**Hand-over after the visit to the restaurant group**

They can't find enough waiters, and those they have spend the evening walking. They want a waiter robot with the figure of a woman in a long skirt. It takes food from the kitchen along a floor track, stops at the right table and drives home. We expect to sell 100 a year.

**Already in their restaurants**
- A magnetic strip, 50 mm wide and 1.5 mm thick, laid as a one-way loop on level tiles
- A 125 kHz card in the floor at each table
- Mat edges up to 3 mm high

**What it must do**
- Carry 10 kg on two trays, at up to 0.7 m/s, for 6 hours on one charge.
- Take a dish with a 280 × 200 mm foot and a bowl 100 mm high on either tray.
- Keep both tray rims between 0.65 and 1.1 m above the floor, so that seated guests can serve themselves.
- Stop for people and chairs. Staff must also be able to stop it by hand when its controller has hung.
- Let a seated guest send it home with one touch.
- Stay upright when pushed at tray height, from any side, with a fifth of its weight, empty or loaded.
- Let staff take the trays off for washing without tools.

**Limits**
- At most 600 mm wide, 800 mm front to back and 1.65 m tall
- At most 50 kg empty, because two people carry it over doorsteps
- Indoors, with wet-mopped floors and greasy hands

**Money and shop**
- Factory cost should stay under €2,500.
- We are a small sheet-metal and plastics workshop. Nobody here laminates glass fibre, and tooling has to pay for itself within one year's hundred robots.

**Design reasoning**

**Ten kilos held out in front**

The trays decide the stance. Guests need them clear of the skirt, so the upper tray's middle comes 281 mm ahead of the body's axis. I expect about 45 kg empty, so 55 kg or 540 N loaded. With 10 kg on the upper tray I estimate the centre of mass 39 mm ahead of the axis and 508 mm high.

Lead batteries help here. Two 12 V, 22 Ah blocks weigh 12 kg, and I stand them low, 129 mm behind the axis. A 4 kg lithium pack would save 8 kg but let the loaded centre move from 39 to about 68 mm forward, and it costs more. Lead also gives the hours: 24 V × 22 Ah = 528 Wh, of which I count on 60 %. At a mean 50 W that lasts 6.3 hours.

Two driven wheels on the middle line, 440 mm apart, let the robot turn on the spot. I consider three ways to carry the rest:
- Six rigid wheels lose grip as soon as a tyre stands over a hollow.
- Sprung castors let the trays nod when a dish is put down.
- Four rigid castors with sprung drive wheels keep the trays level, and the grip doesn't depend on the load. I take this one.

Each drive hangs on a trailing arm of 4 mm steel, 85 mm from pivot to axle, with 8 mm of drop and 4 mm of rise. Its spring is fitted at 40 mm from a free 58.5 mm, and at 4.25 N/mm pushes with 79 N. It acts 129 mm from the pivot, so the tyre gets 79 × 129/85 = 120 N. The drive's own weight brings that to about 140 N, whatever lies on the trays.

**What each wheel has to give**

Ramping at 0.3 m/s² takes 55 × 0.3 = 16.5 N, and rolling drag at 3 % another 16 N. Each 106 mm wheel then needs 16 N × 0.053 m = 0.85 N m. A bought 24 V, 25 W gearmotor gives 1.6 N m at 150 rpm, which is 0.83 m/s, and peaks at 3.2 N m. Its output bearings are rated for 320 N against about 180 N from the tyre with the arm fully raised, so the wheel's hub sits straight on the gearbox shaft with a key and an end screw.

The mat edge is the hard case. The two front castors carry about 200 N loaded. A 50 mm wheel at a 3 mm step needs 0.54 of its load as thrust, so 108 N. The motors peak at 2 × 3.2/0.053 = 121 N.

**Arms that only hold**

Moving arms would need motors and joints that carry no food any better, and the cost aim rules them out. I fix both arms and let an aluminium tray carrier tie the hands together.

Inside each arm shell runs a bent steel tube, 20 × 20 × 2 mm. Payload, trays and carrier weigh 125 N, and 0.28 m ahead they make 35 N m. Even if one arm took that whole moment, its tube, turned 14° inward, would see about 55 MPa. The arms bolt to a welded spine of 30 × 30 × 2 mm tube, which sees about 25 MPa at its largest hole. The spine stands on a welded frame of four posts, and the frame on a 4 mm steel base plate. Dowels locate both weldments, one in a reamed hole and one in a slot, so the pitch of the two may be 1.5 mm off after welding.

The carrier is 4 mm 5052 sheet, and two bent straps hang the lower tray from it. Each tray lies on rubber pads. Four studs bonded under it pass through the metal and are held by knurled nuts, which staff undo by hand.

**A skin without moulds**

Glass fibre would suit these curves, but nobody here laminates. An injection mould for a skirt nearly a metre high can't be paid off by a hundred robots. So I split skirt, torso and head into front and back halves and the arms lengthwise, and vacuum-form them in ABS over routed tools. Walls are 3 mm on skirt and torso, 2.5 mm on head and arms.

The process asks for 2° of draft from each seam. It also leaves the inside as the exact face, because that touches the tool. I use that face: routed ABS battens, blocks and a waist collar are bonded to it, and they align the seams and carry the fastenings. Small shapes such as shoulder caps and key boxes are printed in PA12. Brackets and plates are laser-cut and bent, pins and hubs turned.

**Seeing, being stopped, being sent home**

The guide sensor and card reader hang on an aluminium bracket, the sensor 22 mm above the floor. An ultrasonic pair looks out low in the skirt. Three infrared sensors under the carrier look ahead at 897 mm height, between the trays. Their fans open 15° up and down. At the lower tray's front edge the lowest fan is still 117 mm above the tray's floor, so a 100 mm bowl doesn't blind it.

The stop button on the back breaks the coils of two motor relays directly. When either relay drops, it cuts both motors off and shorts them through resistors, with no software involved. A touch key outside each hand sends the robot home. Staff choose the table on a seven-inch screen between the shoulder blades.

**Wiring, building and opening it again**

A 15 A fuse and the main switch feed the drive board, which makes 5 V for the controller. Motor leads rise through the base plate in a slack bow, since the drives swing. Everything for the upper body passes one 15-pin plug at the waist and ends at a board on the spine, with a keyed socket for each lead.

1. Bolt the frame to the base plate, then fit drives, castors and floor sensors.
2. Add batteries and boards, and test the chassis with test leads in place of the main switch and the buttons.
3. Lower the bonded skirt over the frame and bolt on the spine.
4. Add arms, chest, head, carrier and trays.
5. Plug in screen and stop button with the torso's back held off, and close it.

Batteries, fuses and boards are reached through a 260 × 300 mm opening in the skirt's back. With the neck scarf untied, the torso's back comes off with three screws and leaves the head in place.

**Against the brief**

- **Width, depth, height:** met, at 542 × 720 × 1,484 mm over skirt, trays and head. The wider skirt and the contact edges asked for below must together stay within 600 × 800 mm.
- **Mass:** about 45 kg by summing the assemblies. That is over my own aim of 40 kg but under 50. To be weighed.
- **Payload 10 kg:** arm tubes and spine bear it: 55 MPa in the arm, and about 3 × 25 = 75 MPa at the edge of the spine's hole, against the 235 MPa yield of S235. Carrier, straps and welds are to be tested under load, and so is how far a tray corner dips under a leaning hand.
- **Speed:** met, 0.83 m/s.
- **Six hours:** not shown yet. It is 6.3 by calculation, but that small margin rests on my guess of 50 W. The mean draw has to be measured, and the run is to be tested with aged batteries. If it falls short, it needs larger ones, within the 50 kg.
- **Dishes:** met. The smaller flat floor, on the lower tray, is about 316 × 232 mm, and the lowest sensor part above it leaves 134 mm for the 100 mm bowl.
- **Tray rims:** met, at 966 and 752 mm.
- **Mat edge:** missed, for want of margin. The other wheels' drag adds about 10 N, and 118 N of 121 N from standstill leaves almost no margin. It also asks a friction of 118/280 = 0.42 at the tyres, which wet tiles may not give. So the castors need 75 mm wheels, which ask 0.43 × 200 + 10 = 96 N and a friction of 0.34. Whether wet tiles give that is to be tested. Today's base leaves these wheels no room to swivel, so they must come with the wider one, and their fit there has to be checked.
- **Strip and cards:** both sensors fitted; reading to be tested.
- **Stopping for obstacles:** missed close up, and to be tested farther out. At 0.3 m/s² it needs 0.82 m from 0.7 m/s, and the infrared sensors reach 2 m. There is no contact bumper. Anyone who steps in closer than 0.82 m can be hit, trays first, so contact edges on the hem and ahead of both trays, held by carrier and straps clear of the infrared fans and so that the trays still come off, must break the relay coils too. After a touch at 0.7 m/s the robot still runs on for about 0.64 m. The force that is left has to be measured, and may cost speed.
- **Stop by hand:** met in the circuit; the distance is to be tested. Loaded, braking above 54 N × 0.36 m/(55 kg × 0.508 m) = 0.7 m/s² lifts the rear castors, and motors shorted without resistors are likely to exceed that. So each motor has 120 Ω across it once both relays have dropped. At 0.7 m/s it gives at most 24 V × 0.7/0.83 = 20 V, so the two brake with 2 × 20²/120 = 6.7 W, or 10 N. With 16 N of rolling drag that makes 26 N/55 kg = 0.5 m/s², and leaves 12 N for friction in motors and gearboxes. The resistors' share fades as the wheels slow, so I count on 21 N on average, and a stop from 0.7 m/s takes about 13.5 J/21 N = 0.64 m. Braking and distance are both to be measured.
- **Guest's touch:** met, with keys at 900 mm on both sides. How they answer to greasy fingers is to be tested.
- **Push of a fifth of its weight:** missed. Loaded, it asks 108 N × 0.966 m = 104 N m. Forward, on the anti-tip feet, the robot holds about 80, sideways about 90 and diagonally only about 70. Empty, it asks 85 and holds forward and just sideways, but not backward or diagonally. A wider stance needs a wider skirt, so base and skirt must grow towards the allowed 600 mm, with anti-tip feet all round; their places, and whether 600 mm is enough, have to be worked out, and the mass kept under 50 kg. At the sideways limit one tyre carries nearly the whole 540 N, more than its gearbox bearings' 320 N rating, so the side feet must touch down before that, which is to be tested too.
- **Trays off without tools:** met.
- **Wet-mopped floors:** open. Guide sensor and card reader hang 22 and 26 mm above the floor, and no sealing is specified for them or the motors. Sealed units or splash guards have to be chosen, then tested, before release.
- **Cost and tooling:** not costed, so both stay open. Formed shells, lead batteries and fixed arms serve it, but parts, labour and routed tools have to be priced against €2,500 and a hundred robots before any tool is ordered.

The wider stance with its feet, the 75 mm castor wheels and the contact edges aren't in the model that follows yet. Stance, contact edges and the untested braking hold up its release, because someone could be hurt, and so does the open sealing against wet floors. The castor wheels must be in before it meets the restaurants' mats.

design.py (build123d, millimetres) builds the pieces and their assembly, and ends with product, the parts list, where each made piece names the folder of its shop programs. Its other words: bodies: what moves as one, the first standing still; joins: how the copies of a body hold; joints: a tree, each at 0 in the pose drawn; holds_by: the pair that keeps a setting, or hand, or load; stops: copies that meet at the end of a range; rolls: how it runs on the floor; springs: their two ends; cables: drawn only; order: each copy with the way it comes from, and how far; show: about six seconds of the product at work; along: threaded on before the wire is fixed; carries: the load of its use; yearly: how many are made in a year; spec: the ratings, loads, sizes and flows of such a product; drives: what moves each axis; tools: tool points with their payload. Part 1 of 4:

FILE: design.py
"""Track-guided waiter robot: two sprung drive wheels and four castors under a bell skirt, fixed arms, two trays."""
import functools
import math
from bisect import bisect
from collections import namedtuple
from itertools import accumulate

from build123d import *


SIDES = (1, -1)  # the robot's left, then its right
Fold = namedtuple("Fold", "corners t r")  # bent sheet: the corners of its middle line, thickness, inside radius


def hat(half, rise, t, brim=0, r=0):
    """A channel by its outside sizes, the web's outer face on z = 0; with a brim its legs turn outward."""
    web, end = math.copysign(t / 2, rise), rise - math.copysign(t / 2, rise) * bool(brim)
    side = [(half - t / 2, web), (half - t / 2, end), (brim, end)][:3 if brim else 2]
    return Fold([(-x, z) for x, z in side[::-1]] + side, t, r or t)


def grid(x, y):
    return [(i * x, j * y) for j in (-1, 1) for i in SIDES]


def polar(r, count, start=0):
    return [(r * math.cos(math.radians(start + 360 * k / count)), r * math.sin(math.radians(start + 360 * k / count))) for k in range(count)]


# ---------------------------------------------------------------- sizes of the skin
WALL, THIN_WALL, PANEL_T, BOND, FIT = 3, 2.5, 2, 0.2, 0.15  # BOND: glue line on a shell's outside, FIT: on its inside
DRAFT, SEAM = 2, FIT / 2  # each half leans in from its seam, and ends just short of it: room for glue, or a hairline where the halves butt
# Battens lie behind every seam, and a collar behind the waist: width across the seam, depth, and where they run
BATTEN_W, SKIRT_BATTEN_W, BATTEN_T, WAIST_COLLAR_H, WAIST_COLLAR_T = 12, 20, 5, 20, 3
SKIRT_BATTEN, SIDE_BATTEN, SHOULDER_BATTEN, CROWN_BATTEN = (26, 918), (948, 1085), (1234, 1286), (1390, 1483)
OUTER_BATTEN, INNER_BATTEN = (375, 1130), (205, 1130)  # from so far forward to so high
HEM_Z, WAIST_Z, NECK_TOP, CHIN_Z = 22, 930, 1300, 1292
WAIST_GAP, SHOULDER_GAP = 1.5, 1  # between shells that the frame carries separately
# Rows: height, half width, depth in front, depth behind, fullness (2 is an ellipse), bust
SKIRT = [(-20, 263, 263, 263, 2, 0), (75, 270, 270, 270, 2, 0), (165, 269, 269, 269, 2, 0), (325, 245, 245, 245, 2, 0),
         (470, 214, 212, 212, 2, 0), (680, 160, 150, 150, 2, 0), (760, 137, 124, 123, 2.05, 0), (850, 114, 97, 94, 2.1, 0),
         (930, 105, 84, 80, 2.2, 0), (960, 105, 83, 79, 2.2, 0)]
TORSO = [(912, 104, 84, 80, 2.2, 0), (930, 105, 84, 80, 2.2, 0), (955, 109, 85, 80, 2.2, 0), (1018, 129, 95, 84, 2.3, 7),
         (1060, 138, 104, 87, 2.35, 17), (1105, 142, 109, 89, 2.4, 25), (1150, 138, 104, 88, 2.4, 19), (1195, 134, 86, 81, 2.4, 6),
         (1224, 130, 67, 68, 2.4, 0), (1237, 116, 58, 60, 2.3, 0), (1244, 86, 54, 55, 2.2, 0), (1252, 60, 50, 51, 2, 0),
         (1270, 48, 48, 48, 2, 0), (1295, 47, 47, 47, 2, 0), (1315, 47, 47, 47, 2, 0)]
HEAD = [(1282, 30, 32, 29, 2, 0), (1293, 60, 65, 57, 2.05, 0), (1305, 76, 82, 71, 2.1, 0), (1322, 89, 95, 85, 2.15, 0),
        (1345, 97, 103, 98, 2.2, 0), (1385, 101, 107, 109, 2.2, 0), (1412, 99, 104, 107, 2.2, 0), (1434, 93, 97, 100, 2.2, 0),
        (1455, 80, 83, 86, 2.15, 0), (1470, 62, 64, 66, 2.1, 0), (1480, 36, 37, 38, 2, 0), (1484, 5, 5, 5, 2, 0)]
BUST_X, BUST_SPREAD = 60, 42
SHOULDER_X, SHOULDER_Z, SHOULDER_HALF, SHOULDER_DEEP, SHOULDER_N, BLEND = 147, 1163, 64, 49, 2.8, 4
# Shoulder cap: x, bottom, top, half depth, fullness
CAP = [(140, 1088, 1228, 50.5, 2.8), (154, 1086, 1228, 50.5, 2.8), (172, 1082, 1220, 50, 2.7), (192, 1078, 1202, 48, 2.6),
       (210, 1084, 1177, 42, 2.4), (224, 1102, 1151, 26, 2.1), (230, 1120, 1132, 7, 2)]
CAP_HEM_Z, CAP_HEM_SLOPE, CAP_TURN_IN, CAP_SLOT_X, CAP_SLOT_W = 1104, 27, (7, 5), 192, 64  # the hem turns in to the arm: so far down, so far in
ARM_X, ARM_YAW, ARM_TOP, FOREARM_Z, PALM_U, PALM_Z, PALM_R = 195, 14, 1146, 908, 215, 930, 6
# Arm: forward, height, angle of the section, half thickness, half width, fullness
ARM = [(0, 1165, 0, 23, 21, 2), (0, 1125, 0, 30, 29, 2), (0, 1075, 0, 33, 32, 2), (0, 1020, 0, 32, 31, 2), (0, 985, 0, 30, 30, 2),
       (1, 955, 8, 30, 30, 2), (15, 923, 45, 31, 30, 2), (48, 909, 82, 30, 30, 2), (90, FOREARM_Z, 90, 30, 30, 2), (140, FOREARM_Z, 90, 28, 28, 2),
       (195, 906, 90, 26, 26, 2), (245, 911, 90, 30, 29, 2.1), (295, 915, 90, 34, 32, 2.2), (345, 921, 90, 27, 31, 2.3),
       (380, 925, 90, 17, 22, 2.2), (394, 927, 90, 6, 7, 2)]
EAR_Z, EAR_X, EAR_D, EAR_STEP_D = 1376, 117, 64, 46
EAR_SCREW_X, EAR_SCREW_Y, EAR_HOLE, EAR_PILOT = 107, 9, 4, (99, 13)  # sunk screws hold ear caps and face; the pilot's start and depth
VISOR_TOP, VISOR_BOTTOM, VISOR_CORNERS, VISOR_R = 1408, 1322, ((84, 1401), (77, 1336)), 5
VISOR_LAP, VISOR_RIM = 6, 32
EYE_PITCH, EYE_X, EYE_Z, EYE_COLUMNS, EYE_ROWS = 4.1, 14.5, 1372.5, 10, 6  # each eye is a matrix of LEDs, counted from the nose and from the top
GRILLE_Z, GRILLE_PITCH, GRILLE_D = 962, 10, 3.5
GRILLE = [(i * GRILLE_PITCH, GRILLE_Z + (j - (4 - abs(i)) / 2) * GRILLE_PITCH) for i in range(-2, 3) for j in range(5 - abs(i))]
START_Z, START_HOLE = 815, 19.25
SONAR_Z, SONAR_PITCH, SONAR_D, SONAR_HOLE = 173, 26, 16, 16.25
START_SAG, SOCKET_SAG = 0.38, 0.22  # a flat nut or flange stands this far off the hollow wall
HATCH_Z, HATCH_W, HATCH_H, HATCH_LAP, HATCH_HOLE, HATCH_BOSS_D, HATCH_INSERT_D = 295, 260, 300, 22, 5, 14, 5  # opens on batteries, fuses and boards
SWITCH_Z, SWITCH_HOLE, SOCKET_Z, SOCKET_HOLE = 560, 23, 505, 16.25
BACK_Y, BACK_TOP, BACK_BOTTOM, BACK_HALF, BACK_FOOT, BACK_KNEE = 104, 1184, 978, 97, 44, 1040  # raised back panel
PAINT_T = 0.1  # primer and paint under what is screwed to that panel
BACK_FACE = BACK_Y + PAINT_T
SCREEN_Z, SCREEN_CUT, STOP_Z, STOP_HOLE = 1108, (158, 92), 1006, 22.25
LCD, SCREEN_BOARD, SCREEN_HOLES = (165, 100, 6), (181, 108), grid(87.3, 50.8)  # a 7 inch 800 x 480 module with touch glass
BEZEL, BEZEL_WINDOW, BEZEL_BOSS_D = (184, 111, 2.5), (155, 87), 7
UPPER_TRAY, UPPER_Y, UPPER_Z = (424, 334, 22, 30), -281, 966  # length, width, depth, draft
LOWER_TRAY, LOWER_Y, LOWER_Z = (372, 288, 20.5, 35), -299, 752
TRAY_RIM, TRAY_R, TRAY_PANEL = 11, 36, (340, 250, 1.5, 12)  # the upper tray's floor has a sunk panel: length, width, depth, corner
# Scarf: the hem of the corner that lies on the chest; then gathered cloth by x, height, distance ahead of the seam, half width, half thickness
SCARF_T, FLAP = 5, [(-44, 1228), (-16, 1203), (20, 1184), (50, 1178), (88, 1177), (95, 1221), (90, 1241), (58, 1250), (10, 1248), (-44, 1240)]
SCARF_BAND = [(-54, 1240, 64, 8, 6), (-22, 1241, 63, 12, 6), (10, 1252, 58, 16, 6), (42, 1264, 40, 18, 7), (60, 1270, 4, 17, 8), (46, 1274, -34, 13, 6),
              (0, 1275, -55, 12, 5), (-42, 1274, -36, 11, 5), (-55, 1272, 2, 11, 5), (-58, 1260, 34, 10, 6), (-62, 1246, 58, 7, 5)]
SCARF_KNOT = [(-80, 1240, 65, 7, 6), (-71, 1240, 66, 14, 12), (-58, 1240, 66, 15, 13), (-45, 1240, 66, 13, 11), (-37, 1239, 65, 8, 7)]
SCARF_TAILS = [[(-68, 1241, 66, 6, 5), (-91, 1231, 73, 10, 5), (-113, 1206, 86, 15, 4), (-131, 1181, 90, 13, 3), (-145, 1156, 90, 1.5, 1)],
               [(-66, 1236, 70, 5, 4), (-89, 1219, 88, 8, 4), (-101, 1193, 104, 9, 3), (-114, 1169, 113, 1.5, 1)]]
SCARF_FOLDS = [[(-42, 1233, 62, 3, 2), (-5, 1216, 78, 7, 4), (40, 1203, 88, 8, 4), (80, 1196, 79, 2, 1)],
               [(-30, 1236, 61, 3, 2), (10, 1230, 69, 7, 5), (52, 1226, 67, 8, 5), (84, 1228, 54, 2, 1)]]

# ---------------------------------------------------------------- sizes of the chassis
CLEAR = {3: 3.4, 4: 4.5, 5: 5.5, 6: 6.6}  # clearance holes for screws
CLINCH = {4: (5.4, 7.9, 2), 5: (6.4, 8.7, 2), 6: (8.7, 11, 4)}  # clinch nuts: shank, body, height
DOWEL_D, DOWEL_PRESS, DOWEL_SLIP = 4, 3.98, 4.03  # ISO 2338 m6 pins, and their reamed holes
DOWEL_SLOT = (7, 4.3)  # a weldment's second pin stands in a slot that points at the first, so their pitch may be 1.5 off
INSERT_D, INSERT_DEEP, PILOT_D, PILOT_DEEP = 6, 12, 2.3, 10  # holes for M5 heat-set inserts and for 2.9 tapping screws
PLATE_T, BLOCK_T = 4, 12  # steel plate, ABS block
EDGE_BREAK = 0.3  # on the open edges of base plate and tray carrier; the straps and drive arms are tumbled
BASE_Z, BASE_R = 110, 257
BASE_TOP = BASE_Z + PLATE_T
WINDOWS = [(0, 140, 120), (178, 124, 56), (-178, 124, 56), (0, -165, 60)]  # lightening holes: x, y, diameter
GROMMET_HOLE, GROMMET_YS = 20, (0, -105)
LUG_R, LUG_W, LUG_ANGLE, LUG_FIT, LUG_PLAY = 248, 60, 60, 0.05, 3  # the lugs' screws stand in slots, which take up the skirt's scatter
WHEEL_D, WHEEL_W, MOTOR_X = 106, 28, 198
AXLE_Z = WHEEL_D / 2
# Along a drive's axis, from the gearbox's face
GEARBOX_D, GEARBOX_L, MOTOR_L, ENCODER_L, GEARBOX_PILOT, PILOT_L, SHAFT_D, SHAFT_L, SHAFT_THREAD = 56, 50, 62, 14, 32, 6, 12, 32, 10
GEARBOX_HOLES, HUB_HOLES = polar(23, 4, 45), polar(13, 4, 45)
HUB_START, HUB_FLANGE, HUB_FACE, HUB_END, HUB_D, HUB_SPIGOT, HUB_PLAY, WEB_T = 7, 23, 31, 35, 21, 18, 0.02, 5
KEY_W, KEY_L, KEY_Z, KEYWAY_TO, END_WASHER = 4, 16, 20, 7.8, (16, CLEAR[4], 3)  # DIN 6885 4 x 4
# The body stands on four rigid castors. Each drive hangs on a trailing arm, whose spring presses its tyre down with 140 N whatever the trays carry
CASTOR_R, CASTOR_ANGLE, CASTOR_H, CASTOR_D, CASTOR_TRAIL, CASTOR_HOLES = 208, 30, 70, 50, 23, grid(24, 24)  # from the centre line; 60 x 60 top plate, holes 48 x 48
CASTOR_SPACER = (12, 6, BASE_Z - CASTOR_H)  # threaded M6
SKID_R, SKID_ANGLES, SKID_D, SKID_TIP, SKID_GAP, SKID_THREAD = 247, (-44, -16, 16, 44), 20, 5, 7, 24  # anti-tip feet, from straight ahead; they stand clear of the floor
SWING_L, SWING_HALF, SWING_Z, SWING_NOSE, SWING_ENDS, SWING_KNEE = 85, 36, 86, 32, (-101, 62), -34  # pivot to axle, half width, web's underside; along y from the axle
SWING_X, SWING_TOP, SWING_EYE = MOTOR_X + PLATE_T - SWING_HALF, SWING_Z + PLATE_T, 14  # SWING_EYE: metal under the pivot
WHEEL_DROP, WHEEL_RISE, TYRE_WINDOW = 8, 4, (36, 54)  # from a level floor; a rising tyre enters a window of the base plate
ARM_DROP, ARM_RISE = (round(math.degrees(math.asin(travel / SWING_L)), 1) for travel in (-WHEEL_DROP, WHEEL_RISE))
PIVOT_Z, PIVOT_D, BUSH_D, PIVOT_HALF, PIVOT_W = 66, 8, 10, SWING_HALF + 1.6 + PLATE_T, 44
PIVOT_BOLTS, PIVOT_DOWELS = grid(20, 12), [(0, s * 15) for s in SIDES]
PIVOT_SLOT = (6, 4.2)  # the rear dowel locates the bracket; the front one stands in a slot that points at it, and only sets the wheel's toe
CLIP_D, CLIP_SLOT, CLIP_Z = 6, 0.8, PIVOT_HALF + 0.5  # grooves for DIN 6799 clips
PIVOT_BRACKET = hat(PIVOT_HALF, PIVOT_Z - 12 - BASE_Z, PLATE_T)
DRIVE_ARM = Fold([(x, z - AXLE_Z) for x, z in ((1.5 * PLATE_T - 2 * SWING_HALF, PIVOT_Z - SWING_EYE), (1.5 * PLATE_T - 2 * SWING_HALF, SWING_Z + PLATE_T / 2),
                                               (PLATE_T / 2, SWING_Z + PLATE_T / 2), (PLATE_T / 2, AXLE_Z - SWING_NOSE))], PLATE_T, PLATE_T)
SPRING_X, SPRING_Y, SPRING_WIRE, SPRING_D, SPRING_COILS, SPRING_FREE, SPRING_HOLE = 170, 44, 2.5, 30, 4.5, 58.5, 38
SPRING_PIN_D, PIN_HEAD_D, PIN_SLOT, SLEEVE_D, SEAT_T = 12, 24, (18, 14), 22, 3
STOOL_H, STOOL_T, STOOL_W, STOOL_BOLTS = 22, 3, 40, [(s * 38, 0) for s in SIDES]  # a stool on the base plate takes each spring's upper end
STOOL, STOOL_Z = hat(23, -STOOL_H, STOOL_T, 48), BASE_TOP + STOOL_H
PIN_Z = STOOL_Z - STOOL_T
SPRING_TOP = PIN_Z - SEAT_T
PIN_L, SLEEVE_L = (round(PIN_Z - PIVOT_Z - (SPRING_Y + d / 2 + SWING_L) * math.tan(math.radians(swing)) + (PIVOT_Z - z) / math.cos(math.radians(swing)), 1)
                   for d, swing, z in ((PIN_HEAD_D, ARM_DROP, SWING_Z), (SLEEVE_D, ARM_RISE, SWING_TOP)))  # down to where the arm's web meets them
SENSOR_Y, SENSOR_Z, GUIDE_Y, GUIDE_SCREW_X, READER_Y, READER_SCREW_X = -78, 42, -34, 70, 15, 30
SENSOR_BRACKET, SENSOR_BOLTS = hat(95, BASE_Z - SENSOR_Z, 2, 118), grid(108, 35)
BATTERY, BATTERY_Y, BATTERY_GAP, POLE = (181, 77, 167), 129, 0.4, (72, 22)  # 12 V 22 Ah block, M5 terminals
PILLOW_L, PILLOWS, ROD_X, FUSE_SCREW_X = 15, grid(104, 29), 110, 26
TRAY_Z = BASE_TOP + PILLOW_L
BATTERY_TRAY, BATTERY_CLAMP, CLAMP_L = hat(82, 22, 3), hat(25, 16, 3), 2 * ROD_X + 22
PAD, PAD_X, FUSE_YS, ROD_L = (30, 36, 3), 70, (-9, 9), 195  # rubber pads take up the batteries' unequal heights; main fuse, charge fuse
BATTERY_Z = TRAY_Z + BATTERY_TRAY.t
END_STOP, LINER = (30, 80, 6), (150, 1.8, 12)  # slotted stops at the batteries' ends; 3 mm foam on the tray's lips, as squeezed
CLAMP_Z = BATTERY_Z + BATTERY[2] + PAD[2]
CLAMP_TOP = CLAMP_Z + BATTERY_CLAMP.t

# ---------------------------------------------------------------- sizes of the frame and what it carries
TUBE, POST_WALL, TUBE_WALL, SPINE, TUBE_R = 20, 1.5, 2, 30, 3
SOCKET_PLAY, SUNK = 0.4, 1  # tubes are welded into laser-cut sockets, and end short of the far face
POSTS, FOOT_BOLTS, WAIST_BOLTS = grid(55, 35), grid(82, 30), grid(41, 56)
FOOT_DOWELS, WAIST_DOWELS = [(s * 82, 0) for s in SIDES], [(s * 44, 0) for s in SIDES]
POST_Z, POST_TOP = BASE_TOP + PLATE_T, WAIST_Z - PLATE_T
POST_L = WAIST_Z - BASE_TOP - 2 * SUNK
DECK_Z, DECK_T, DECK_W, DECK_YS, DECK_HOLE, STANDOFF_D, STANDOFF_L = 350, 1.5, 286, (-52, 135), 30, 4.2, 8
# Both boards lie side by side behind the posts, just inside the hatch
BOARD_T, BOARD_Y, DRIVE_X, CONTROL_X = 1.6, 92, -63, 78
DRIVE_SIZE, DRIVE_HOLES, CONTROL_SIZE, CONTROL_HOLES = (150, 76), grid(70, 33) + [(-24, s * 33) for s in SIDES], (120, 76), grid(55, 33)
MODULE, MODULE_HOLES, MODULE_X = (45, 60), grid(18, 25), 105
BOARD_Z = DECK_Z + STANDOFF_L
STANDOFFS = [(u + x, v + y) for u, v, holes in ((DRIVE_X, BOARD_Y, DRIVE_HOLES), (CONTROL_X, BOARD_Y, CONTROL_HOLES), *((s * MODULE_X, 0, MODULE_HOLES) for s in SIDES)) for x, y in holes]
TORSO_BOARD_SIZE, TORSO_BOARD_Z, TORSO_HOLES, TORSO_STANDOFF_L = (72, 52), 1083, grid(8, 21), 10
# Keyed sockets on the boards
DRIVE_PLUGS = {"supply": (-48, 29), "left motor": (22, 28), "right motor": (22, -28), "stop": (52, -30), "logic": (68, 0)}
CONTROL_PLUGS = {"logic": (-35, 29), "left encoder": (4, 29), "right encoder": (-12, 29), "trunk": (31, 29), "guide": (0, -29), "reader": (18, -29),
                 "sonar": (36, -29), "start": (-18, -29), "charger": (-36, -29), "voice": (50, 0), "radio": (-50, 0)}
TORSO_PLUGS = {"waist": (0, -11), "eyes": (0, 12), "left arm": (-24, 18), "right arm": (24, 18), "screen": (-24, 4), "stop": (24, -18), "speaker": (-24, -18)}
PLUG_Y, PLUG_D, TIE_ZS = 42, 20, (500, 650, 800)
SPINE_FOOT_T, BAR_Z = 6, 1170
SPINE_Z = WAIST_Z + SPINE_FOOT_T
FLANGE_X, FLANGE_D, SHOULDER_BOLTS, SHOULDER_LEADS, LEAD_HOLE = SHOULDER_X - PLATE_T, 84, polar(31, 3, 90), polar(31, 3, 30)[:2], 12
SPINE_L, BAR_L = BAR_Z - SPINE / 2 - WAIST_Z - SUNK, 2 * (SHOULDER_X - SUNK)
NECK_D, NECK_WALL, NECK_END, NECK_HOLE, NECK_HOLE_Z, DOG_HOLE = 25, 1.5, 1366, 14, 1215, 4
PILLAR_D, PILLAR_HOLE, PILLAR_THREAD, PILLARS = 12, 12.2, 14, [(0, 1045), (70, BAR_Z), (-70, BAR_Z)]  # each passes one wall of its tube and stands on the other
KEEL_ZS, KEEL_SCREW_ZS, KEEL_ACCESS = (1010, 1135), (1022, 1120), 10
SPEAKER_Y, SPEAKER_Z, SPEAKER_CUT, SPEAKER_HOLES, SPEAKER_FEET = -68, 972, 48, grid(21, 21), [(18, -24), (18, 24)]  # 52 mm frame, holes 42 x 42
SPEAKER_BOLTS = [(y, SPEAKER_Y + x) for x, y in SPEAKER_FEET]
SPEAKER_BRACKET = Fold([(1, 68), (1, 1), (26, 1)], 2, 2)
GASKET_T = 2  # 3 mm foam, squeezed by a third
STUB_WALL, STUB_R = 3, 4  # the stub at each shoulder is twisted by the whole load of its arm
SHOULDER_T, ELBOW_R, BONE_U, PALM_US, PALM_POST_D = 6, 60, 322, (245, 310), 14
FORMER_FIT, FORMER_FLATS, FORMER_Z, FORMER_U, ROUTER_R = 0.25, 40, 985, 90, 3.3
COLLAR_D, COLLAR_L, COLLAR_DEEP, COLLAR_HOLES, GRUB_Z, KEY_HOLE = 48, 20, 16, polar(18.5, 3, 30), 1360, 6
FORMER_HEAD_Z = NECK_END + COLLAR_L - COLLAR_DEEP
EYE_BOARD, EYE_BOARD_Y, EYE_BOARD_Z, EYE_SCREW_X, EYE_PLUG = (116, 62), -75, 1377, 7, (0, 25)
EYE_SCREW_Z = FORMER_HEAD_Z + BLOCK_T / 2

# ---------------------------------------------------------------- sizes of the tray carrier
STRAP_T, STRAP_X, STRAP_Y, STRAP_Z, STRAP_SCREW_Y, STRAP_HOLE = 4, 187, -265, 918, 15, 10
CARRIER_Z, FOOT_Z = UPPER_Z - UPPER_TRAY[2] - PAD[2], LOWER_Z - LOWER_TRAY[2] - PAD[2]
CHEEK_H, CHEEK_CORNER = 38, 6  # the carrier's ends are bent down for the straps
CARRIER, CARRIER_Y, CARRIER_W = hat(STRAP_X, -CHEEK_H, STRAP_T, r=6), -280, 130
CARRIER_PLATE, CARRIER_WINDOW, CARRIER_RIB = (336, 244, 14), (80, 150, 16), 36  # its web reaches under the tray's whole floor; length, width, corner
STRAP = Fold([(STRAP_T / 2, 13), (STRAP_T / 2, FOOT_Z - STRAP_T / 2 - STRAP_Z), (-67, FOOT_Z - STRAP_T / 2 - STRAP_Z)], STRAP_T, 6)
STRAP_TOP, STRAP_FOOT, STRAP_HEEL = (-33, 37), (-133, 53), -166  # edges along y at the top and at the foot, height where the foot begins
# Each tray lies on rubber pads, and four studs that are bonded under it are drawn down by knurled nuts; from the tray's middle
STUD_BASE, STUD_SHOULDER, STUD_L, LOWER_STUD_X = (38, 1.2), 14, 10, 138
UPPER_STUDS, LOWER_STUDS = [(s * x, y) for x, y in ((148, -96), (90, 100)) for s in SIDES], grid(LOWER_STUD_X, 72)
UPPER_PADS, LOWER_PADS = [(s * 148, y) for y in (4, 100) for s in SIDES] + [(0, y) for y in (-100, -30, 50, 100)], [(s * LOWER_STUD_X, 0) for s in SIDES]
KEY_BOX, KEY_BOX_Z, KEY_BOX_WALL, KEY_BOX_SCREWS, KEY_WINDOW = (64, 68, 28), 900, 2, [(11, -26), (-11, -26)], (54, 58, 1)
# Three obstacle sensors look ahead through windows 40 under the carrier: their fans pass below the upper tray, and overlap before they reach its edge
LOOKOUT, LOOKOUT_X, LOOKOUT_Y, LOOKOUT_SCREW = (24, 20, 47), 165, -320, 6
LOOKOUT_MIDDLE_Y, LOOKOUT_EYE, LOOKOUT_WINDOW = -262, 40, (16, 7)
HAND_PLUG, HAND_PLUG_X, HAND_PLUG_Y = (9, 20, 5), 169, -276

LOW = (Align.CENTER, Align.CENTER, Align.MIN)
HIGH = (Align.CENTER, Align.CENTER, Align.MAX)
FRONT, REAR = Rot(90, 0, 0), Rot(0, 0, 180) * Rot(90, 0, 0)  # a shell is drawn lying on its seam, with Y up the robot
OVER = Rot(180, 0, 0)


# ---------------------------------------------------------------- sculpted bodies
def upright(rows, front):
    """One half's sections: centre (u, v), angle, half width, height over the seam, fullness, bust."""
    return tuple((0, z, 0, half, ahead if front else behind, n, bust * front) for z, half, ahead, behind, n, bust in rows)


SKIRT_FRONT, SKIRT_BACK, TORSO_FRONT, TORSO_BACK, HEAD_FRONT, HEAD_BACK = (upright(r, f) for r in (SKIRT, TORSO, HEAD) for f in (True, False))
ARM_HALF = tuple((*r, 0) for r in ARM[::-1])
SHOULDER = tuple((u, SHOULDER_Z, -90, SHOULDER_HALF, SHOULDER_DEEP, SHOULDER_N, 0) for u in (-SHOULDER_X - 18, 0, SHOULDER_X + 18))
CAP_BODY = tuple((x, (z0 + z1) / 2, -90, (z1 - z0) / 2, deep, n, 0) for x, z0, z1, deep, n in CAP)


@functools.cache
def fair(rows):
    """A cubic spline through the rows: the section at any share of the length, and that length."""
    steps = [math.hypot(b[0] - a[0], b[1] - a[1], max(abs(b[3] - a[3]), abs(b[4] - a[4]))) for a, b in zip(rows, rows[1:])]
    run, bends = [0, *accumulate(steps)], [[0] * len(rows[0]) for _ in rows]
    for _ in range(40):
        for k, (g, h) in enumerate(zip(steps, steps[1:]), 1):
            bends[k] = [(6 * ((c - b) / h - (b - a) / g) - g * p - h * q) / (2 * (g + h)) for a, b, c, p, q in zip(*rows[k - 1:k + 2], bends[k - 1], bends[k + 1])]
        bends[0], bends[-1] = bends[1], bends[-2]

    def row(share):
        k = min(max(bisect(run, share * run[-1]) - 1, 0), len(steps) - 1)
        t = (share * run[-1] - run[k]) / steps[k]
        return [a + (b - a) * t - steps[k] ** 2 / 6 * t * (1 - t) * ((2 - t) * p + (1 + t) * q) for a, b, p, q in zip(*rows[k:k + 2], *bends[k:k + 2])]
    return row, run[-1]


def spot(rows, share, turn, draft):
    u, v, angle, half, high, n, bust = fair(rows)[0](share)
    c, s = math.cos(turn), math.sin(turn)
    r = (abs(c) ** n + abs(s) ** n) ** (-1 / n)
    x = r * c * (half - math.tan(math.radians(draft)) * high * r * s)
    swell = bust * s * s * sum(math.exp(-((x - side * BUST_X) / BUST_SPREAD) ** 2) for side in (-1, 1))
    return Vector(u + x * math.cos(math.radians(angle)), v + x * math.sin(math.radians(angle)), high * r * s + swell)


def skin(rows, share, turn, depth=0.0, draft=DRAFT):
    """The point at that depth under the skin, and the skin's outward normal."""
    at = lambda a, b: spot(rows, share + a, turn + b, draft)
    normal = (at(1e-4, 0) - at(-1e-4, 0)).cross(at(0, 1e-3) - at(0, -1e-3)).normalized()
    centre = Vector(*fair(rows)[0](share)[:2])
    normal *= math.copysign(1, normal.dot(at(0, 0) - centre))
    return at(0, 0) - normal * depth, normal


def solve(rising, low, high):
    for _ in range(24):
        low, high = ((low + high) / 2, high) if rising((low + high) / 2) < 0 else (low, (low + high) / 2)
    return low


def level(rows, z):
    """The share of a body's length at which it is so high."""
    return solve(lambda s: fair(rows)[0](s)[1] - z, 0, 1)


def seat(rows, x, y, depth=0.0):
    """The plane that touches an upright shell at x, y, at that depth under its skin; its Z points out."""
    share = level(rows, y)
    point, normal = skin(rows, share, solve(lambda t: x - spot(rows, share, t, DRAFT).X, 0, math.pi), depth)
    return Plane(point, Vector(0, 1, 0).cross(normal), normal)


def section(rows, share, depth, plinth, whole):
    count = 24
    if whole:
        points = [skin(rows, share, 2 * math.pi * k / count, depth, 0)[0] for k in range(count)]
    else:
        points = [skin(rows, share, math.pi * k / count, depth)[0] for k in range(count + 1)]
        points[0].Z = points[-1].Z = 0
    u, v, angle = fair(rows)[0](share)[:3]
    way = Vector(-math.sin(math.radians(angle)), math.cos(math.radians(angle)))
    if share in (0, 1):  # both ends are flat
        points = [p - way * way.dot(p - points[0]) for p in points]
    curve = Edge.make_spline(points, periodic=whole, parameters=list(range(count + 1)))
    if whole:
        return Wire([curve])
    flare = (points[0] - points[-1]).normalized() * plinth * math.tan(math.radians(DRAFT))
    foot = [points[-1] - flare - Vector(0, 0, plinth), points[0] + flare - Vector(0, 0, plinth)] if plinth else []
    corners = [points[-1], *foot, points[0]]
    return Wire([curve, *(Edge.make_line(a, b) for a, b in zip(corners, corners[1:]))])


@functools.cache
def body(rows, depth=0.0, plinth=0, whole=False):
    """The solid under the skin from that depth on: half a body on its seam, carried on below it by the plinth, or a whole one."""
    count = min(max(round(fair(rows)[1] / 10), 16), 44) if len(rows) > 3 else 1
    return Solid.make_loft([section(rows, k / count, depth, plinth, whole) for k in range(count + 1)])


def slab(x0, x1, y0, y1, z0=-50, z1=400):
    return Solid.make_box(x1 - x0, y1 - y0, z1 - z0, Plane((x0, y0, z0)))


def bore(plane, d, reach=12):
    """A hole square to the skin."""
    return Solid.make_cylinder(d / 2, 2 * reach, plane.offset(-reach))


def panel(rows, outline, under, over):
    """A layer that follows the skin between two depths, inside an outline."""
    with BuildPart() as layer:
        extrude(outline, amount=400, dir=(0, 0, 1))
        add(body(rows, over, 10), mode=Mode.INTERSECT)
        add(body(rows, under, 20), mode=Mode.SUBTRACT)
    return layer.part


def drill(points, d, plane=Plane.XY):
    """Through holes in the piece that is being built, square to the plane."""
    holes = [Solid.make_cylinder(d / 2, 800, Plane(plane.from_local_coords((x, y, -400)), z_dir=plane.z_dir)) for x, y in points]
    add(holes, mode=Mode.SUBTRACT)


def blind_hole(d, deep):
    """Up along Z, ending in the drill's point."""
    return Solid.make_cylinder(d / 2, deep) + Solid.make_cone(d / 2, 0, 0.3 * d, Plane.XY.offset(deep))


def lining(front, back, z, depth):
    """The plan of the room inside two shells, at one height."""
    halves = []
    for rows, sign in ((front, -1), (back, 1)):
        halves.append([(p.X, sign * p.Z) for p in (skin(rows, level(rows, z), math.pi * k / 24, depth)[0] for k in range(25))])
    seam = halves[0][0][0]
    with BuildSketch() as room:
        with BuildLine():
            for points in halves:
                Spline((seam, 0), *points[1:-1], (-seam, 0))
        make_face()
    return room.sketch


def seam_line(rows, first, last, wall, wide, far_side=False):
    """Where the edge of a batten lies on a shell's inside, between two shares of the length."""
    under = lambda share, turn: skin(rows, share, math.pi - turn if far_side else turn, wall + FIT)[0]
    points = [under(s, solve(lambda t: under(s, t).Z - wide / 2, 0, math.pi / 2)) for s in (first + (last - first) * k / 20 for k in range(21))]
    return [(p.X, p.Y) for p in points]


def batten(line, wide=BATTEN_W):
    """A strip that lies half behind each shell, to the left of its line"""
    with BuildPart() as strip:
        with BuildSketch():
            with BuildLine():
                outer = Spline(*line)
                inner = Spline(*[outer @ (k / 24) + (outer % (k / 24)).rotate(Axis.Z, 90) * BATTEN_T for k in range(25)])
                for end in (0, 1):
                    Line(outer @ end, inner @ end)
            make_face()
        extrude(amount=wide / 2, both=True)
    return strip.part


def upright_seam(rows, heights, wall, wide=BATTEN_W):
    return seam_line(rows, *(level(rows, z) for z in heights), wall, wide)


# ---------------------------------------------------------------- skirt
def sonar_seats():
    return [seat(SKIRT_FRONT, 0, SONAR_Z).shift_origin(seat(SKIRT_FRONT, 0, SONAR_Z).from_local_coords((0, s * SONAR_PITCH / 2, 0))) for s in (-1, 1)]


def hatch_seats(depth=0.0):
    return [seat(SKIRT_BACK, i * (HATCH_W + HATCH_LAP) / 2, HATCH_Z + j * (HATCH_H / 2 - 20), depth) for i in (-1, 1) for j in (-1, 1)]


def skirt_half(rows):
    with BuildPart() as half:
        add(body(rows))
        add(slab(-400, 400, HEM_Z, WAIST_Z, SEAM), mode=Mode.INTERSECT)
        add(body(rows, WALL, 10), mode=Mode.SUBTRACT)
    return half.part


def make_skirt_front():
    with BuildPart() as skirt:
        add(skirt_half(SKIRT_FRONT))
        add([bore(p, SONAR_HOLE) for p in sonar_seats()], mode=Mode.SUBTRACT)
        add(bore(seat(SKIRT_FRONT, 0, START_Z), START_HOLE), mode=Mode.SUBTRACT)
    return skirt.part


def hatch_opening():
    with BuildSketch() as outline:
        with Locations((0, HATCH_Z)):
            RectangleRounded(HATCH_W, HATCH_H, 12)
    return outline.sketch


def make_skirt_back():
    with BuildPart() as skirt:
        add(skirt_half(SKIRT_BACK))
        extrude(hatch_opening(), amount=400, mode=Mode.SUBTRACT)
        add([bore(p, HATCH_HOLE) for p in hatch_seats()], mode=Mode.SUBTRACT)
        add([bore(seat(SKIRT_BACK, 0, z), d) for z, d in ((SWITCH_Z, SWITCH_HOLE), (SOCKET_Z, SOCKET_HOLE))], mode=Mode.SUBTRACT)
    return skirt.part


def make_hatch():
    with BuildPart() as hatch:
        with BuildSketch(mode=Mode.PRIVATE) as outline:
            with Locations((0, HATCH_Z)):
                Rectangle(HATCH_W + 2 * HATCH_LAP, HATCH_H + 2 * HATCH_LAP)
        add(panel(SKIRT_BACK, outline.sketch, -BOND / 2, -BOND / 2 - PANEL_T))
        add([bore(p, HATCH_HOLE) for p in hatch_seats()], mode=Mode.SUBTRACT)
    return hatch.part


def make_hatch_boss():  # bonded behind the wall, it holds the insert for a screw of the hatch
    return ring(HATCH_BOSS_D, HATCH_INSERT_D, BLOCK_T)


def lug(angle):
    """A block that is bonded inside the skirt and stands on the base plate"""
    with BuildPart() as block:
        with BuildSketch():
            with Locations((10, 0)):
                Rectangle(40, LUG_W)
            add(Pos(-LUG_R, 0) * Rot(0, 0, -angle) * lining(SKIRT_FRONT, SKIRT_BACK, BASE_TOP + BLOCK_T, WALL + LUG_FIT), mode=Mode.INTERSECT)
            Circle(INSERT_D / 2, mode=Mode.SUBTRACT)
            if not angle:
                with Locations((12, 0)):
                    RectangleRounded(20, SKIRT_BATTEN_W + 4, ROUTER_R, align=(Align.MIN, Align.CENTER), mode=Mode.SUBTRACT)  # the batten passes here
        extrude(amount=BLOCK_T)
    return block.part


def make_seam_lug():
    return lug(0)


def make_skirt_lug():
    return lug(LUG_ANGLE)


def make_skirt_batten():
    return batten(upright_seam(SKIRT_BACK, SKIRT_BATTEN, WALL, SKIRT_BATTEN_W), SKIRT_BATTEN_W)


def make_waist_collar():  # bonded into the skirt's top, it stands up inside the torso
    with BuildPart() as collar:
        with BuildSketch():
            add(lining(SKIRT_FRONT, SKIRT_BACK, WAIST_Z, WALL + FIT))
            add(lining(SKIRT_FRONT, SKIRT_BACK, WAIST_Z, WALL + FIT + WAIST_COLLAR_T), mode=Mode.SUBTRACT)
        extrude(amount=WAIST_COLLAR_H / 2, both=True)
    return collar.part


# ---------------------------------------------------------------- torso
def back_panel(depth):
    """The raised, drafted housing of the screen and the stop button."""
    rise, corner = 70, 20
    with BuildPart() as housing:
        with BuildSketch(Plane.XY.offset(BACK_Y)) as top:
            side = [(BACK_FOOT, BACK_BOTTOM), (BACK_HALF, BACK_KNEE), (BACK_HALF, BACK_TOP)]
            Polygon(*side, *[(-x, y) for x, y in side[::-1]], align=None)
            fillet(top.vertices(), corner)
            offset(amount=4 - depth / math.cos(math.radians(10)))
        extrude(amount=-rise, taper=-10)
        split(bisect_by=Plane.XY.offset(BACK_Y - depth), keep=Keep.BOTTOM) if depth else None
        fillet(housing.edges().group_by(Axis.Z)[-1], 8 - depth)
    return housing.part


def torso_body(rows, depth, plinth):
    with BuildPart() as torso:
        add(body(rows, depth, plinth))
        for swell in [body(SHOULDER, depth, plinth)] + ([back_panel(depth)] if rows is TORSO_BACK else []):
            add(swell)
            fillet([e for e in torso.edges(Select.NEW) if e.center().Z > 1], BLEND + depth)
    return torso.part


def torso_half(rows, top):
    with BuildPart() as half:
        add(torso_body(rows, 0, 10))
        add(slab(-SHOULDER_X + SHOULDER_GAP, SHOULDER_X - SHOULDER_GAP, WAIST_Z + WAIST_GAP, top, SEAM), mode=Mode.INTERSECT)
        add(torso_body(rows, WALL, 20), mode=Mode.SUBTRACT)
    return half.part


def make_torso_front():
    with BuildPart() as torso:
        add(torso_half(TORSO_FRONT, NECK_TOP))
        drill(GRILLE, GRILLE_D)
    return torso.part


def screen_outline():
    with BuildSketch() as outline:
        with Locations((0, SCREEN_Z)):
            RectangleRounded(*SCREEN_CUT, 4)
    return outline.sketch


def make_torso_back():  # its neck ends under the head, so that it comes off alone
    with BuildPart() as torso:
        add(torso_half(TORSO_BACK, CHIN_Z - 1))
        extrude(screen_outline(), amount=200, mode=Mode.SUBTRACT)
        drill([(0, STOP_Z)], STOP_HOLE)
        drill(PILLARS, CLEAR[5])
        drill(shifted(SCREEN_HOLES, y=SCREEN_Z), BEZEL_BOSS_D + 0.5)
    return torso.part


def make_screen_bezel():  # its bosses pass the shell, and the screen is screwed to them from inside
    with BuildPart() as bezel:
        with BuildSketch():
            RectangleRounded(*BEZEL[:2], 5)
        extrude(amount=BEZEL[2])
        fillet(bezel.edges().group_by(Axis.Z)[-1], 1.5)
        with BuildSketch():
            RectangleRounded(SCREEN_CUT[0] - 0.6, SCREEN_CUT[1] - 0.6, 4)  # a lip lines the opening
        extrude(amount=0.5 - WALL - GASKET_T)
        with BuildSketch():
            RectangleRounded(*BEZEL_WINDOW, 3)
        extrude(amount=10, both=True, mode=Mode.SUBTRACT)
        chamfer(bezel.faces().sort_by(Axis.Z)[-1].inner_wires()[0].edges(), 1.5)
        boss = PAINT_T + WALL + GASKET_T + LCD[2]
        with Locations(*[(x, y, -boss) for x, y in SCREEN_HOLES]):
            Cylinder(BEZEL_BOSS_D / 2, boss, align=LOW)
            Cylinder(PILOT_D / 2, PILOT_DEEP, align=LOW, mode=Mode.SUBTRACT)
    return bezel.part


def make_side_batten():
    return batten(upright_seam(TORSO_FRONT, SIDE_BATTEN, WALL))


def make_shoulder_batten():
    return batten(upright_seam(TORSO_FRONT, SHOULDER_BATTEN, WALL))


def make_keel():  # bonded down the inside of the chest and screwed to the spine
    low, high = KEEL_ZS
    chest = [min((seat(TORSO_FRONT, x, low + (high - low) * k / 6, WALL + FIT).origin for x in (0, BLOCK_T / 2)), key=lambda p: p.Z) for k in range(7)]
    with BuildPart() as keel:
        with BuildSketch():
            with BuildLine():
                Spline(*[(p.Z, p.Y) for p in chest])
                Polyline((chest[-1].Z, chest[-1].Y), (SPINE / 2, high), (SPINE / 2, low), (chest[0].Z, chest[0].Y))
            make_face()
            with Locations((58, (low + high) / 2)):
                SlotOverall(84, 44, rotation=90, mode=Mode.SUBTRACT)
        extrude(amount=BLOCK_T)
        with Locations(*[Plane((SPINE / 2, z, BLOCK_T / 2), z_dir=(1, 0, 0)) for z in KEEL_SCREW_ZS]):
            add(blind_hole(INSERT_D, INSERT_DEEP), mode=Mode.SUBTRACT)
    return keel.part


# ---------------------------------------------------------------- head
def head_half(rows):
    with BuildPart() as half:
        add(body(rows))
        add(slab(-200, 200, CHIN_Z, 1600, SEAM), mode=Mode.INTERSECT)
        add(body(rows, THIN_WALL, 10), mode=Mode.SUBTRACT)
        drill([(EAR_Z, EAR_SCREW_Y)], EAR_HOLE, Plane.YZ)
    return half.part


def visor_outline():
    (x0, z0), (x1, z1) = VISOR_CORNERS
    with BuildSketch() as outline:
        with BuildLine():
            ThreePointArc((-x0, z0), (0, VISOR_TOP), (x0, z0))
            ThreePointArc((-x1, z1), (0, VISOR_BOTTOM), (x1, z1))
            for s in (-1, 1):
                SagittaArc((s * x0, z0), (s * x1, z1), s * 1.5)
        make_face()
        fillet(outline.vertices(), VISOR_R)
    return outline.sketch


def make_head_front():
    with BuildPart() as head:
        add(head_half(HEAD_FRONT))
        extrude(visor_outline(), amount=200, dir=(0, 0, 1), mode=Mode.SUBTRACT)
    return head.part


def make_head_back():
    with BuildPart() as head:
        add(head_half(HEAD_BACK))
        drill([(0, GRUB_Z)], KEY_HOLE)  # a key reaches the collar's set screw here
    return head.part


def make_visor():  # a smoked pane, through which the eyes shine
    with BuildPart() as visor:
        add(slab(-VISOR_CORNERS[0][0] - VISOR_LAP, VISOR_CORNERS[0][0] + VISOR_LAP, VISOR_BOTTOM - VISOR_LAP, VISOR_TOP + VISOR_LAP, VISOR_RIM))
        add(body(HEAD_FRONT, THIN_WALL + FIT, 10), mode=Mode.INTERSECT)
        add(body(HEAD_FRONT, THIN_WALL + FIT + PANEL_T, 20), mode=Mode.SUBTRACT)
    return visor.part


def make_crown_batten():
    side = upright_seam(HEAD_BACK, CROWN_BATTEN, THIN_WALL)
    return batten(side + [(-x, y) for x, y in side[::-1]])


def make_ear_cap():
    """A stepped dome, hollow, whose rim follows the head."""
    def dome(wall):
        r, step = EAR_D / 2 - wall, EAR_STEP_D / 2 - wall
        with BuildPart() as solid:
            with Locations(Plane((EAR_X - wall, EAR_Z, 0), z_dir=(1, 0, 0))):
                Cylinder(step, 30, align=HIGH)
                fillet(solid.edges().sort_by(Axis.X)[-1], 8.5 - wall)
                with Locations((0, 0, -9)):
                    Cylinder(r, 21, align=HIGH)
            fillet(solid.edges().filter_by(GeomType.CIRCLE).group_by(SortBy.RADIUS)[-1].sort_by(Axis.X)[-1], 7 - wall)
        return solid.part

    with BuildPart() as cap:
        add(dome(0))
        add(dome(THIN_WALL), mode=Mode.SUBTRACT)
        with Locations(*[Plane((EAR_SCREW_X, EAR_Z, s * EAR_SCREW_Y), z_dir=(1, 0, 0)) for s in SIDES]):
            Cylinder(4.5, 2 * (EAR_X - 1 - EAR_SCREW_X))
            Cylinder(3, EAR_X, align=LOW, mode=Mode.SUBTRACT)
            Cylinder(1.7, 40, mode=Mode.SUBTRACT)
        for turn in (Rot(0, 0, 0), Rot(0, 180, 0)):
            add(turn * body(HEAD_BACK, -SEAM, 3), mode=Mode.SUBTRACT)
    return cap.part


def make_head_former():  # bonded into the back of the head; the face is screwed to it
    with BuildPart() as former:
        with BuildSketch() as plan:
            side = [(EYE_BOARD[0] / 2, EYE_BOARD_Y), (86, 2 - VISOR_RIM), (120, 2 - VISOR_RIM), (120, 120)]
            Polygon(*side, *[(-x, y) for x, y in side[::-1]], align=None)
            fillet(plan.vertices(), ROUTER_R)
            add(lining(HEAD_FRONT, HEAD_BACK, FORMER_HEAD_Z, THIN_WALL + FIT), mode=Mode.INTERSECT)
            Circle(9, mode=Mode.SUBTRACT)
            for x, y, d in ((0, -46, 30), (0, 62, 56), (58, 14, 50), (-58, 14, 50)):
                with Locations((x, y)):
                    Circle(d / 2, mode=Mode.SUBTRACT)
        extrude(amount=BLOCK_T)
        drill(COLLAR_HOLES, CLEAR[4])
        with Locations(*[Plane((s * EYE_SCREW_X, EYE_BOARD_Y, BLOCK_T / 2), z_dir=(0, 1, 0)) for s in SIDES]):
            add(blind_hole(PILOT_D, PILOT_DEEP), mode=Mode.SUBTRACT)
        with Locations(*[Plane((x, y, BLOCK_T / 2), z_dir=(-x, 0, 0)) for x, y in grid(EAR_PILOT[0], EAR_SCREW_Y)]):
            add(blind_hole(PILOT_D, EAR_PILOT[1]), mode=Mode.SUBTRACT)
    return former.part


def make_neck_collar():
    with BuildPart() as collar:
        Cylinder(COLLAR_D / 2, COLLAR_L, align=LOW)
        Cylinder(9, COLLAR_L, align=LOW, mode=Mode.SUBTRACT)
        Cylinder(NECK_D / 2 + 0.1, COLLAR_DEEP, align=LOW, mode=Mode.SUBTRACT)
        chamfer(collar.edges().group_by(Axis.Z)[0] + collar.edges().group_by(Axis.Z)[-1], 0.5)
        drill(COLLAR_HOLES, 4)
        with Locations(Plane((0, 0, GRUB_Z - NECK_END + COLLAR_DEEP), z_dir=(0, 1, 0))):
            Cylinder(2.5, COLLAR_D, align=LOW, mode=Mode.SUBTRACT)
    return collar.part


# ---------------------------------------------------------------- arms and trays
def palm_outline():
    with BuildSketch() as outline:
        with Locations((PALM_U, PALM_Z)):
            RectangleRounded(300, 60, PALM_R, align=(Align.MIN, Align.MIN))
    return outline.sketch

@functools.cache
def make_arm_half_a():
    with BuildPart() as half:
        add(body(ARM_HALF))
        add(slab(-100, 500, 800, ARM_TOP, SEAM), mode=Mode.INTERSECT)
        extrude(palm_outline(), amount=50, both=True, mode=Mode.SUBTRACT)  # the palm is open under the tray
        add(body(ARM_HALF, THIN_WALL, 10) & slab(-100, ARM[-1][0] - THIN_WALL, 800, 1200), mode=Mode.SUBTRACT)
    return half.part


def make_arm_half_b():
    with BuildPart() as half:
        add(mirror(make_arm_half_a(), about=Plane.YZ, mode=Mode.PRIVATE))
    return half.part


def arm_seam(ends, far_side):
    forward, high = ends
    return seam_line(ARM_HALF, solve(lambda s: forward - fair(ARM_HALF)[0](s)[0], 0, 1), level(ARM_HALF, high), THIN_WALL, BATTEN_W, far_side)


def make_outer_arm_batten():
    return batten(arm_seam(OUTER_BATTEN, True)[::-1])


def make_inner_arm_batten():
    return batten(arm_seam(INNER_BATTEN, False))


def make_shoulder_cap():
    crease = Plane((SHOULDER_X, CAP_HEM_Z, 0), (0, 0, 1), (-math.sin(math.radians(CAP_HEM_SLOPE)), math.cos(math.radians(CAP_HEM_SLOPE)), 0))
    with BuildPart() as cap:
        add(body(CAP_BODY, 0, 0, True))
        split(bisect_by=crease)
        rim = cap.faces().filter_by(GeomType.PLANE).filter_by(crease)[0]
        add(body(CAP_BODY, THIN_WALL, 0, True), mode=Mode.SUBTRACT)
        with BuildPart():  # the hem, slotted for the arm
            down, inward = CAP_TURN_IN
            loft([rim, Pos(-crease.z_dir * down) * scale(rim, 1 - inward / SHOULDER_DEEP, about=rim.center(), mode=Mode.PRIVATE)])
            with BuildSketch(Plane.XZ.offset(-CAP_HEM_Z)):
                SlotCenterToCenter(2 * CAP_SLOT_X, CAP_SLOT_W)
            extrude(amount=80, both=True, mode=Mode.SUBTRACT)
        split(bisect_by=Plane.YZ.offset(SHOULDER_X))
    return cap.part


def tray_plug(size, depth, flange):
    """The tray's well, upside down, on its flange; depth is measured in from the underside."""
    long, wide, high, draft = size
    foot, sunk = TRAY_RIM + depth * math.tan(math.radians(45 - draft / 2)), TRAY_PANEL[2] * (size == UPPER_TRAY)
    with BuildPart() as plug:
        with BuildSketch(Plane.XY.offset(THIN_WALL - depth)):
            RectangleRounded(long - 2 * foot, wide - 2 * foot, TRAY_R - foot)
        extrude(amount=high - sunk - THIN_WALL, taper=draft)
        with Locations((0, 0, THIN_WALL - depth)):
            Box(long + flange, wide + flange, 20, align=HIGH)
        fillet(plug.edges().group_by(Axis.Z)[-1], 8 - depth)
        fillet([e for e in plug.edges() if abs(e.center().Z - THIN_WALL + depth) < 0.01 and abs(e.center().X) < long / 2 and abs(e.center().Y) < wide / 2], 3 + depth)
        if sunk:
            with BuildSketch(Plane.XY.offset(high - sunk - depth)):
                RectangleRounded(*TRAY_PANEL[:2], TRAY_PANEL[3])
                offset(amount=-depth * math.tan(math.radians(15)))
            extrude(amount=sunk, taper=60)
    return plug.part


def tray_outline(size):
    with BuildSketch() as outline:
        RectangleRounded(*size[:2], TRAY_R)
    return outline.sketch


def tray(size):
    with BuildPart() as piece:
        extrude(tray_outline(size), amount=size[2] + 1)
        add(tray_plug(size, 0, 20), mode=Mode.INTERSECT)
        add(tray_plug(size, THIN_WALL, 30), mode=Mode.SUBTRACT)
    return piece.part


def make_upper_tray():
    return tray(UPPER_TRAY)


def make_lower_tray():
    return tray(LOWER_TRAY)


# ---------------------------------------------------------------- stock shapes
def folded(fold, width):
    """Sheet that is bent along Y."""
    with BuildPart() as sheet:
        with BuildSketch(Plane.XZ):
            with BuildLine():
                FilletPolyline(*fold.corners, radius=fold.r + fold.t / 2)
            trace(line_width=fold.t)
        extrude(amount=width / 2, both=True)
    return sheet.part


def turned(*outline):
    """A round piece from the corners of its section: radius, height."""
    with BuildPart() as piece:
        with BuildSketch(Plane.XZ):
            Polygon(*outline, align=None)
        revolve(axis=Axis.Z)
    return piece.part


def ring(outer, inner, high, bevel=0):
    with BuildPart() as piece:
        Cylinder(outer / 2, high, align=LOW)
        Cylinder(inner / 2, high, align=LOW, mode=Mode.SUBTRACT)
        if bevel:
            chamfer(piece.edges().filter_by(GeomType.CIRCLE), bevel)
    return piece.part


def tube_section(side, wall, r=TUBE_R):
    with BuildSketch() as section:
        RectangleRounded(side, side, r)
        RectangleRounded(side - 2 * wall, side - 2 * wall, r - wall, mode=Mode.SUBTRACT)
    return section.sketch


def square_tube(side, wall, long, r=TUBE_R):
    with BuildPart() as tube:
        extrude(tube_section(side, wall, r), amount=long)
    return tube.part


# ---------------------------------------------------------------- chassis
def shifted(points, x=0, y=0):
    return [(u + x, v + y) for u, v in points]


BASE_THREADS = shifted(PILLOWS, y=BATTERY_Y) + shifted(SENSOR_BOLTS, y=SENSOR_Y)
PIVOT_SPOTS, PIVOT_DOWEL_SPOTS = ([(s * SWING_X + x, y - SWING_L) for s in SIDES for x, y in points] for points in (PIVOT_BOLTS, PIVOT_DOWELS))
SPRING_SPOTS = [(s * SPRING_X, SPRING_Y) for s in SIDES]
STOOL_SPOTS = [(x, y + along) for x, y in SPRING_SPOTS for along, _ in STOOL_BOLTS]
CASTOR_SEATS = [Rot(0, 0, turn) * Pos(0, -CASTOR_R) for turn in (CASTOR_ANGLE, -CASTOR_ANGLE, 180 - CASTOR_ANGLE, 180 + CASTOR_ANGLE)]  # front left, front right, rear left, rear right
CASTOR_SPOTS = [tuple((place * Pos(x, y)).position)[:2] for place in CASTOR_SEATS for x, y in CASTOR_HOLES]
SKID_SPOTS = [polar(SKID_R, 1, angle - 90)[0] for angle in SKID_ANGLES]
BASE_NUTS, BASE_DOWELS = PIVOT_SPOTS + STOOL_SPOTS + FOOT_BOLTS, PIVOT_DOWEL_SPOTS + FOOT_DOWELS
FUSE_SCREWS = [(s * FUSE_SCREW_X, y) for y in FUSE_YS for s in SIDES]


def make_base_plate():
    with BuildPart() as plate:
        with BuildSketch():
            Circle(BASE_R)
            for x, y, d in WINDOWS:
                with Locations((x, y)):
                    Circle(d / 2, mode=Mode.SUBTRACT)
            with GridLocations(2 * (MOTOR_X + TREAD_Z) + WHEEL_W, 0, 2, 1):
                RectangleRounded(*TYRE_WINDOW, 6, mode=Mode.SUBTRACT)
            with PolarLocations(LUG_R, 6):
                SlotCenterToCenter(LUG_PLAY, CLEAR[5], mode=Mode.SUBTRACT)
        extrude(amount=PLATE_T)
        drill([(0, y) for y in GROMMET_YS], GROMMET_HOLE)
        drill(SPRING_SPOTS, SPRING_HOLE)
        drill(SKID_SPOTS + CASTOR_SPOTS, CLEAR[6])
        drill(BASE_NUTS, CLINCH[6][0])
        drill(BASE_DOWELS, DOWEL_PRESS)
        drill(BASE_THREADS, 4)  # M4
    return plate.part


def make_left_drive_arm():
    """A channel, open below: its outer leg carries the gearbox, both legs the pivot's bushes, and its web the spring."""
    (front, rear), eye, inside = SWING_ENDS, PIVOT_Z - AXLE_Z, PLATE_T - 2 * SWING_HALF
    with BuildPart() as arm:
        add(Pos(0, (front + rear) / 2) * folded(DRIVE_ARM, rear - front))
        with BuildSketch(Plane.YZ):
            with BuildLine():
                behind, ahead = polar(SWING_NOSE, 1, -40)[0], polar(SWING_NOSE, 1, -110)[0]
                Polyline(behind, (rear, eye), (rear, SWING_TOP), (front, SWING_TOP), (front, eye - SWING_EYE), ahead)
                ThreePointArc(ahead, (0, -SWING_NOSE), behind)
            make_face()
        extrude(amount=2 * SWING_HALF, both=True, mode=Mode.INTERSECT)
        with BuildSketch():  # the inner leg ends ahead of the motor
            Polygon((inside, SWING_KNEE), (inside + 12, SWING_KNEE), (inside + 22, rear), (inside, rear), align=None)
            with Locations((SPRING_X - MOTOR_X, SPRING_Y)):
                SlotOverall(*PIN_SLOT, rotation=90)
            with Locations((SWING_X - MOTOR_X, PIVOT_W / 2 - SWING_L)):
                SlotOverall(48, 26, rotation=90)
        extrude(amount=SWING_TOP, both=True, mode=Mode.SUBTRACT)
        drill([(0, 0)], GEARBOX_PILOT + 0.3, Plane.YZ)
        drill(GEARBOX_HOLES, CLEAR[5], Plane.YZ)
        drill([(-SWING_L, eye)], BUSH_D, Plane.YZ)
    return arm.part


def make_right_drive_arm():
    with BuildPart() as arm:
        add(mirror(make_left_drive_arm(), about=Plane.YZ, mode=Mode.PRIVATE))
    return arm.part


def make_wheel_hub():  # keyed on the gearbox's shaft; an end screw draws it against the shaft's collar
    bore, r, flange, spigot = (SHAFT_D + HUB_PLAY) / 2, HUB_D / 2, 17, HUB_SPIGOT / 2 - 0.02
    with BuildPart() as hub:
        add(turned((bore, HUB_START + 0.4), (bore + 0.4, HUB_START), (r - 0.5, HUB_START), (r, HUB_START + 0.5), (r, HUB_FLANGE), (flange, HUB_FLANGE),
                   (flange, HUB_FACE), (spigot, HUB_FACE), (spigot, HUB_END - 0.5), (spigot - 0.5, HUB_END), (bore, HUB_END)))
        with Locations((KEYWAY_TO / 2, 0, 0)):
            Box(KEYWAY_TO, KEY_W, HUB_END, align=LOW, mode=Mode.SUBTRACT)
        with Locations(*[(x, y, HUB_FLANGE) for x, y in HUB_HOLES]):
            Cylinder(2, HUB_FACE - HUB_FLANGE, align=LOW, mode=Mode.SUBTRACT)  # M4
    return hub.part


def make_end_washer():  # it spans the hub's bore, clear of the shaft's end, and bears the end screw's whole pull
    outer, inner, thick = END_WASHER
    r, bore = outer / 2, inner / 2
    return turned((bore, 0), (r - 0.3, 0), (r, 0.3), (r, thick - 0.3), (r - 0.3, thick), (bore, thick))


def make_spring_stool():
    with BuildPart() as stool:
        add(folded(STOOL, STOOL_W))
        drill([(0, 0)], CLINCH[6][0])
        drill(STOOL_BOLTS, CLEAR[6])
    return stool.part


def make_anti_tip_foot():  # it slides, and leaves no mark on the floor
    long = BASE_Z - SKID_GAP
    with BuildPart() as foot:
        Cylinder(SKID_D / 2, long, align=LOW)
        chamfer(foot.edges().sort_by(Axis.Z)[0], SKID_TIP)
        chamfer(foot.edges().sort_by(Axis.Z)[-1], 0.5)
        with Locations((0, 0, long)):
            Cylinder(3, SKID_THREAD, align=HIGH, mode=Mode.SUBTRACT)  # M6
            Cylinder(2.5, SKID_THREAD + 4, align=HIGH, mode=Mode.SUBTRACT)
    return foot.part


def make_pivot_bracket():
    with BuildPart() as bracket:
        add(folded(PIVOT_BRACKET, PIVOT_W))
        chamfer(bracket.edges().filter_by(Axis.X).group_by(Axis.Z)[0], 6)
        drill([(0, PIVOT_Z - BASE_Z)], PIVOT_D + 0.1, Plane.YZ)
        drill(PIVOT_BOLTS, CLEAR[6])
        drill(PIVOT_DOWELS[:1], DOWEL_SLIP)
        with BuildSketch():
            with Locations(PIVOT_DOWELS[1]):
                SlotOverall(*PIVOT_SLOT, rotation=90)
        extrude(amount=-PLATE_T, mode=Mode.SUBTRACT)
    return bracket.part


def make_pivot_pin():  # bright bar
    r, far = PIVOT_D / 2, CLIP_Z + CLIP_SLOT
    end = [(r, CLIP_Z), (CLIP_D / 2, CLIP_Z), (CLIP_D / 2, far), (r, far), (r, far + 2.2), (r - 0.6, far + 2.8), (0, far + 2.8)]
    return turned(*[(x, -z) for x, z in end[::-1]], *end)


def make_spring_pin():  # hollow: a screw through it draws the spring in and holds it under the stool; its head ends the wheel's drop
    r, head, bore = SPRING_PIN_D / 2, PIN_HEAD_D / 2, CLEAR[6] / 2
    return turned((bore, 0), (r - 0.3, 0), (r, -0.3), (r, -PIN_L), (head, -PIN_L), (head, 0.5 - PIN_L - SEAT_T), (head - 0.5, -PIN_L - SEAT_T), (bore, -PIN_L - SEAT_T))


def make_bump_sleeve():  # seats and guides the spring, and ends the wheel's rise
    bore, seat_r = SPRING_PIN_D / 2 + 0.1, SPRING_D / 2 + 1
    return turned((bore, 0), (seat_r, 0), (seat_r, -SEAT_T), (SLEEVE_D / 2, -SEAT_T), (SLEEVE_D / 2, -SLEEVE_L), (bore, -SLEEVE_L))
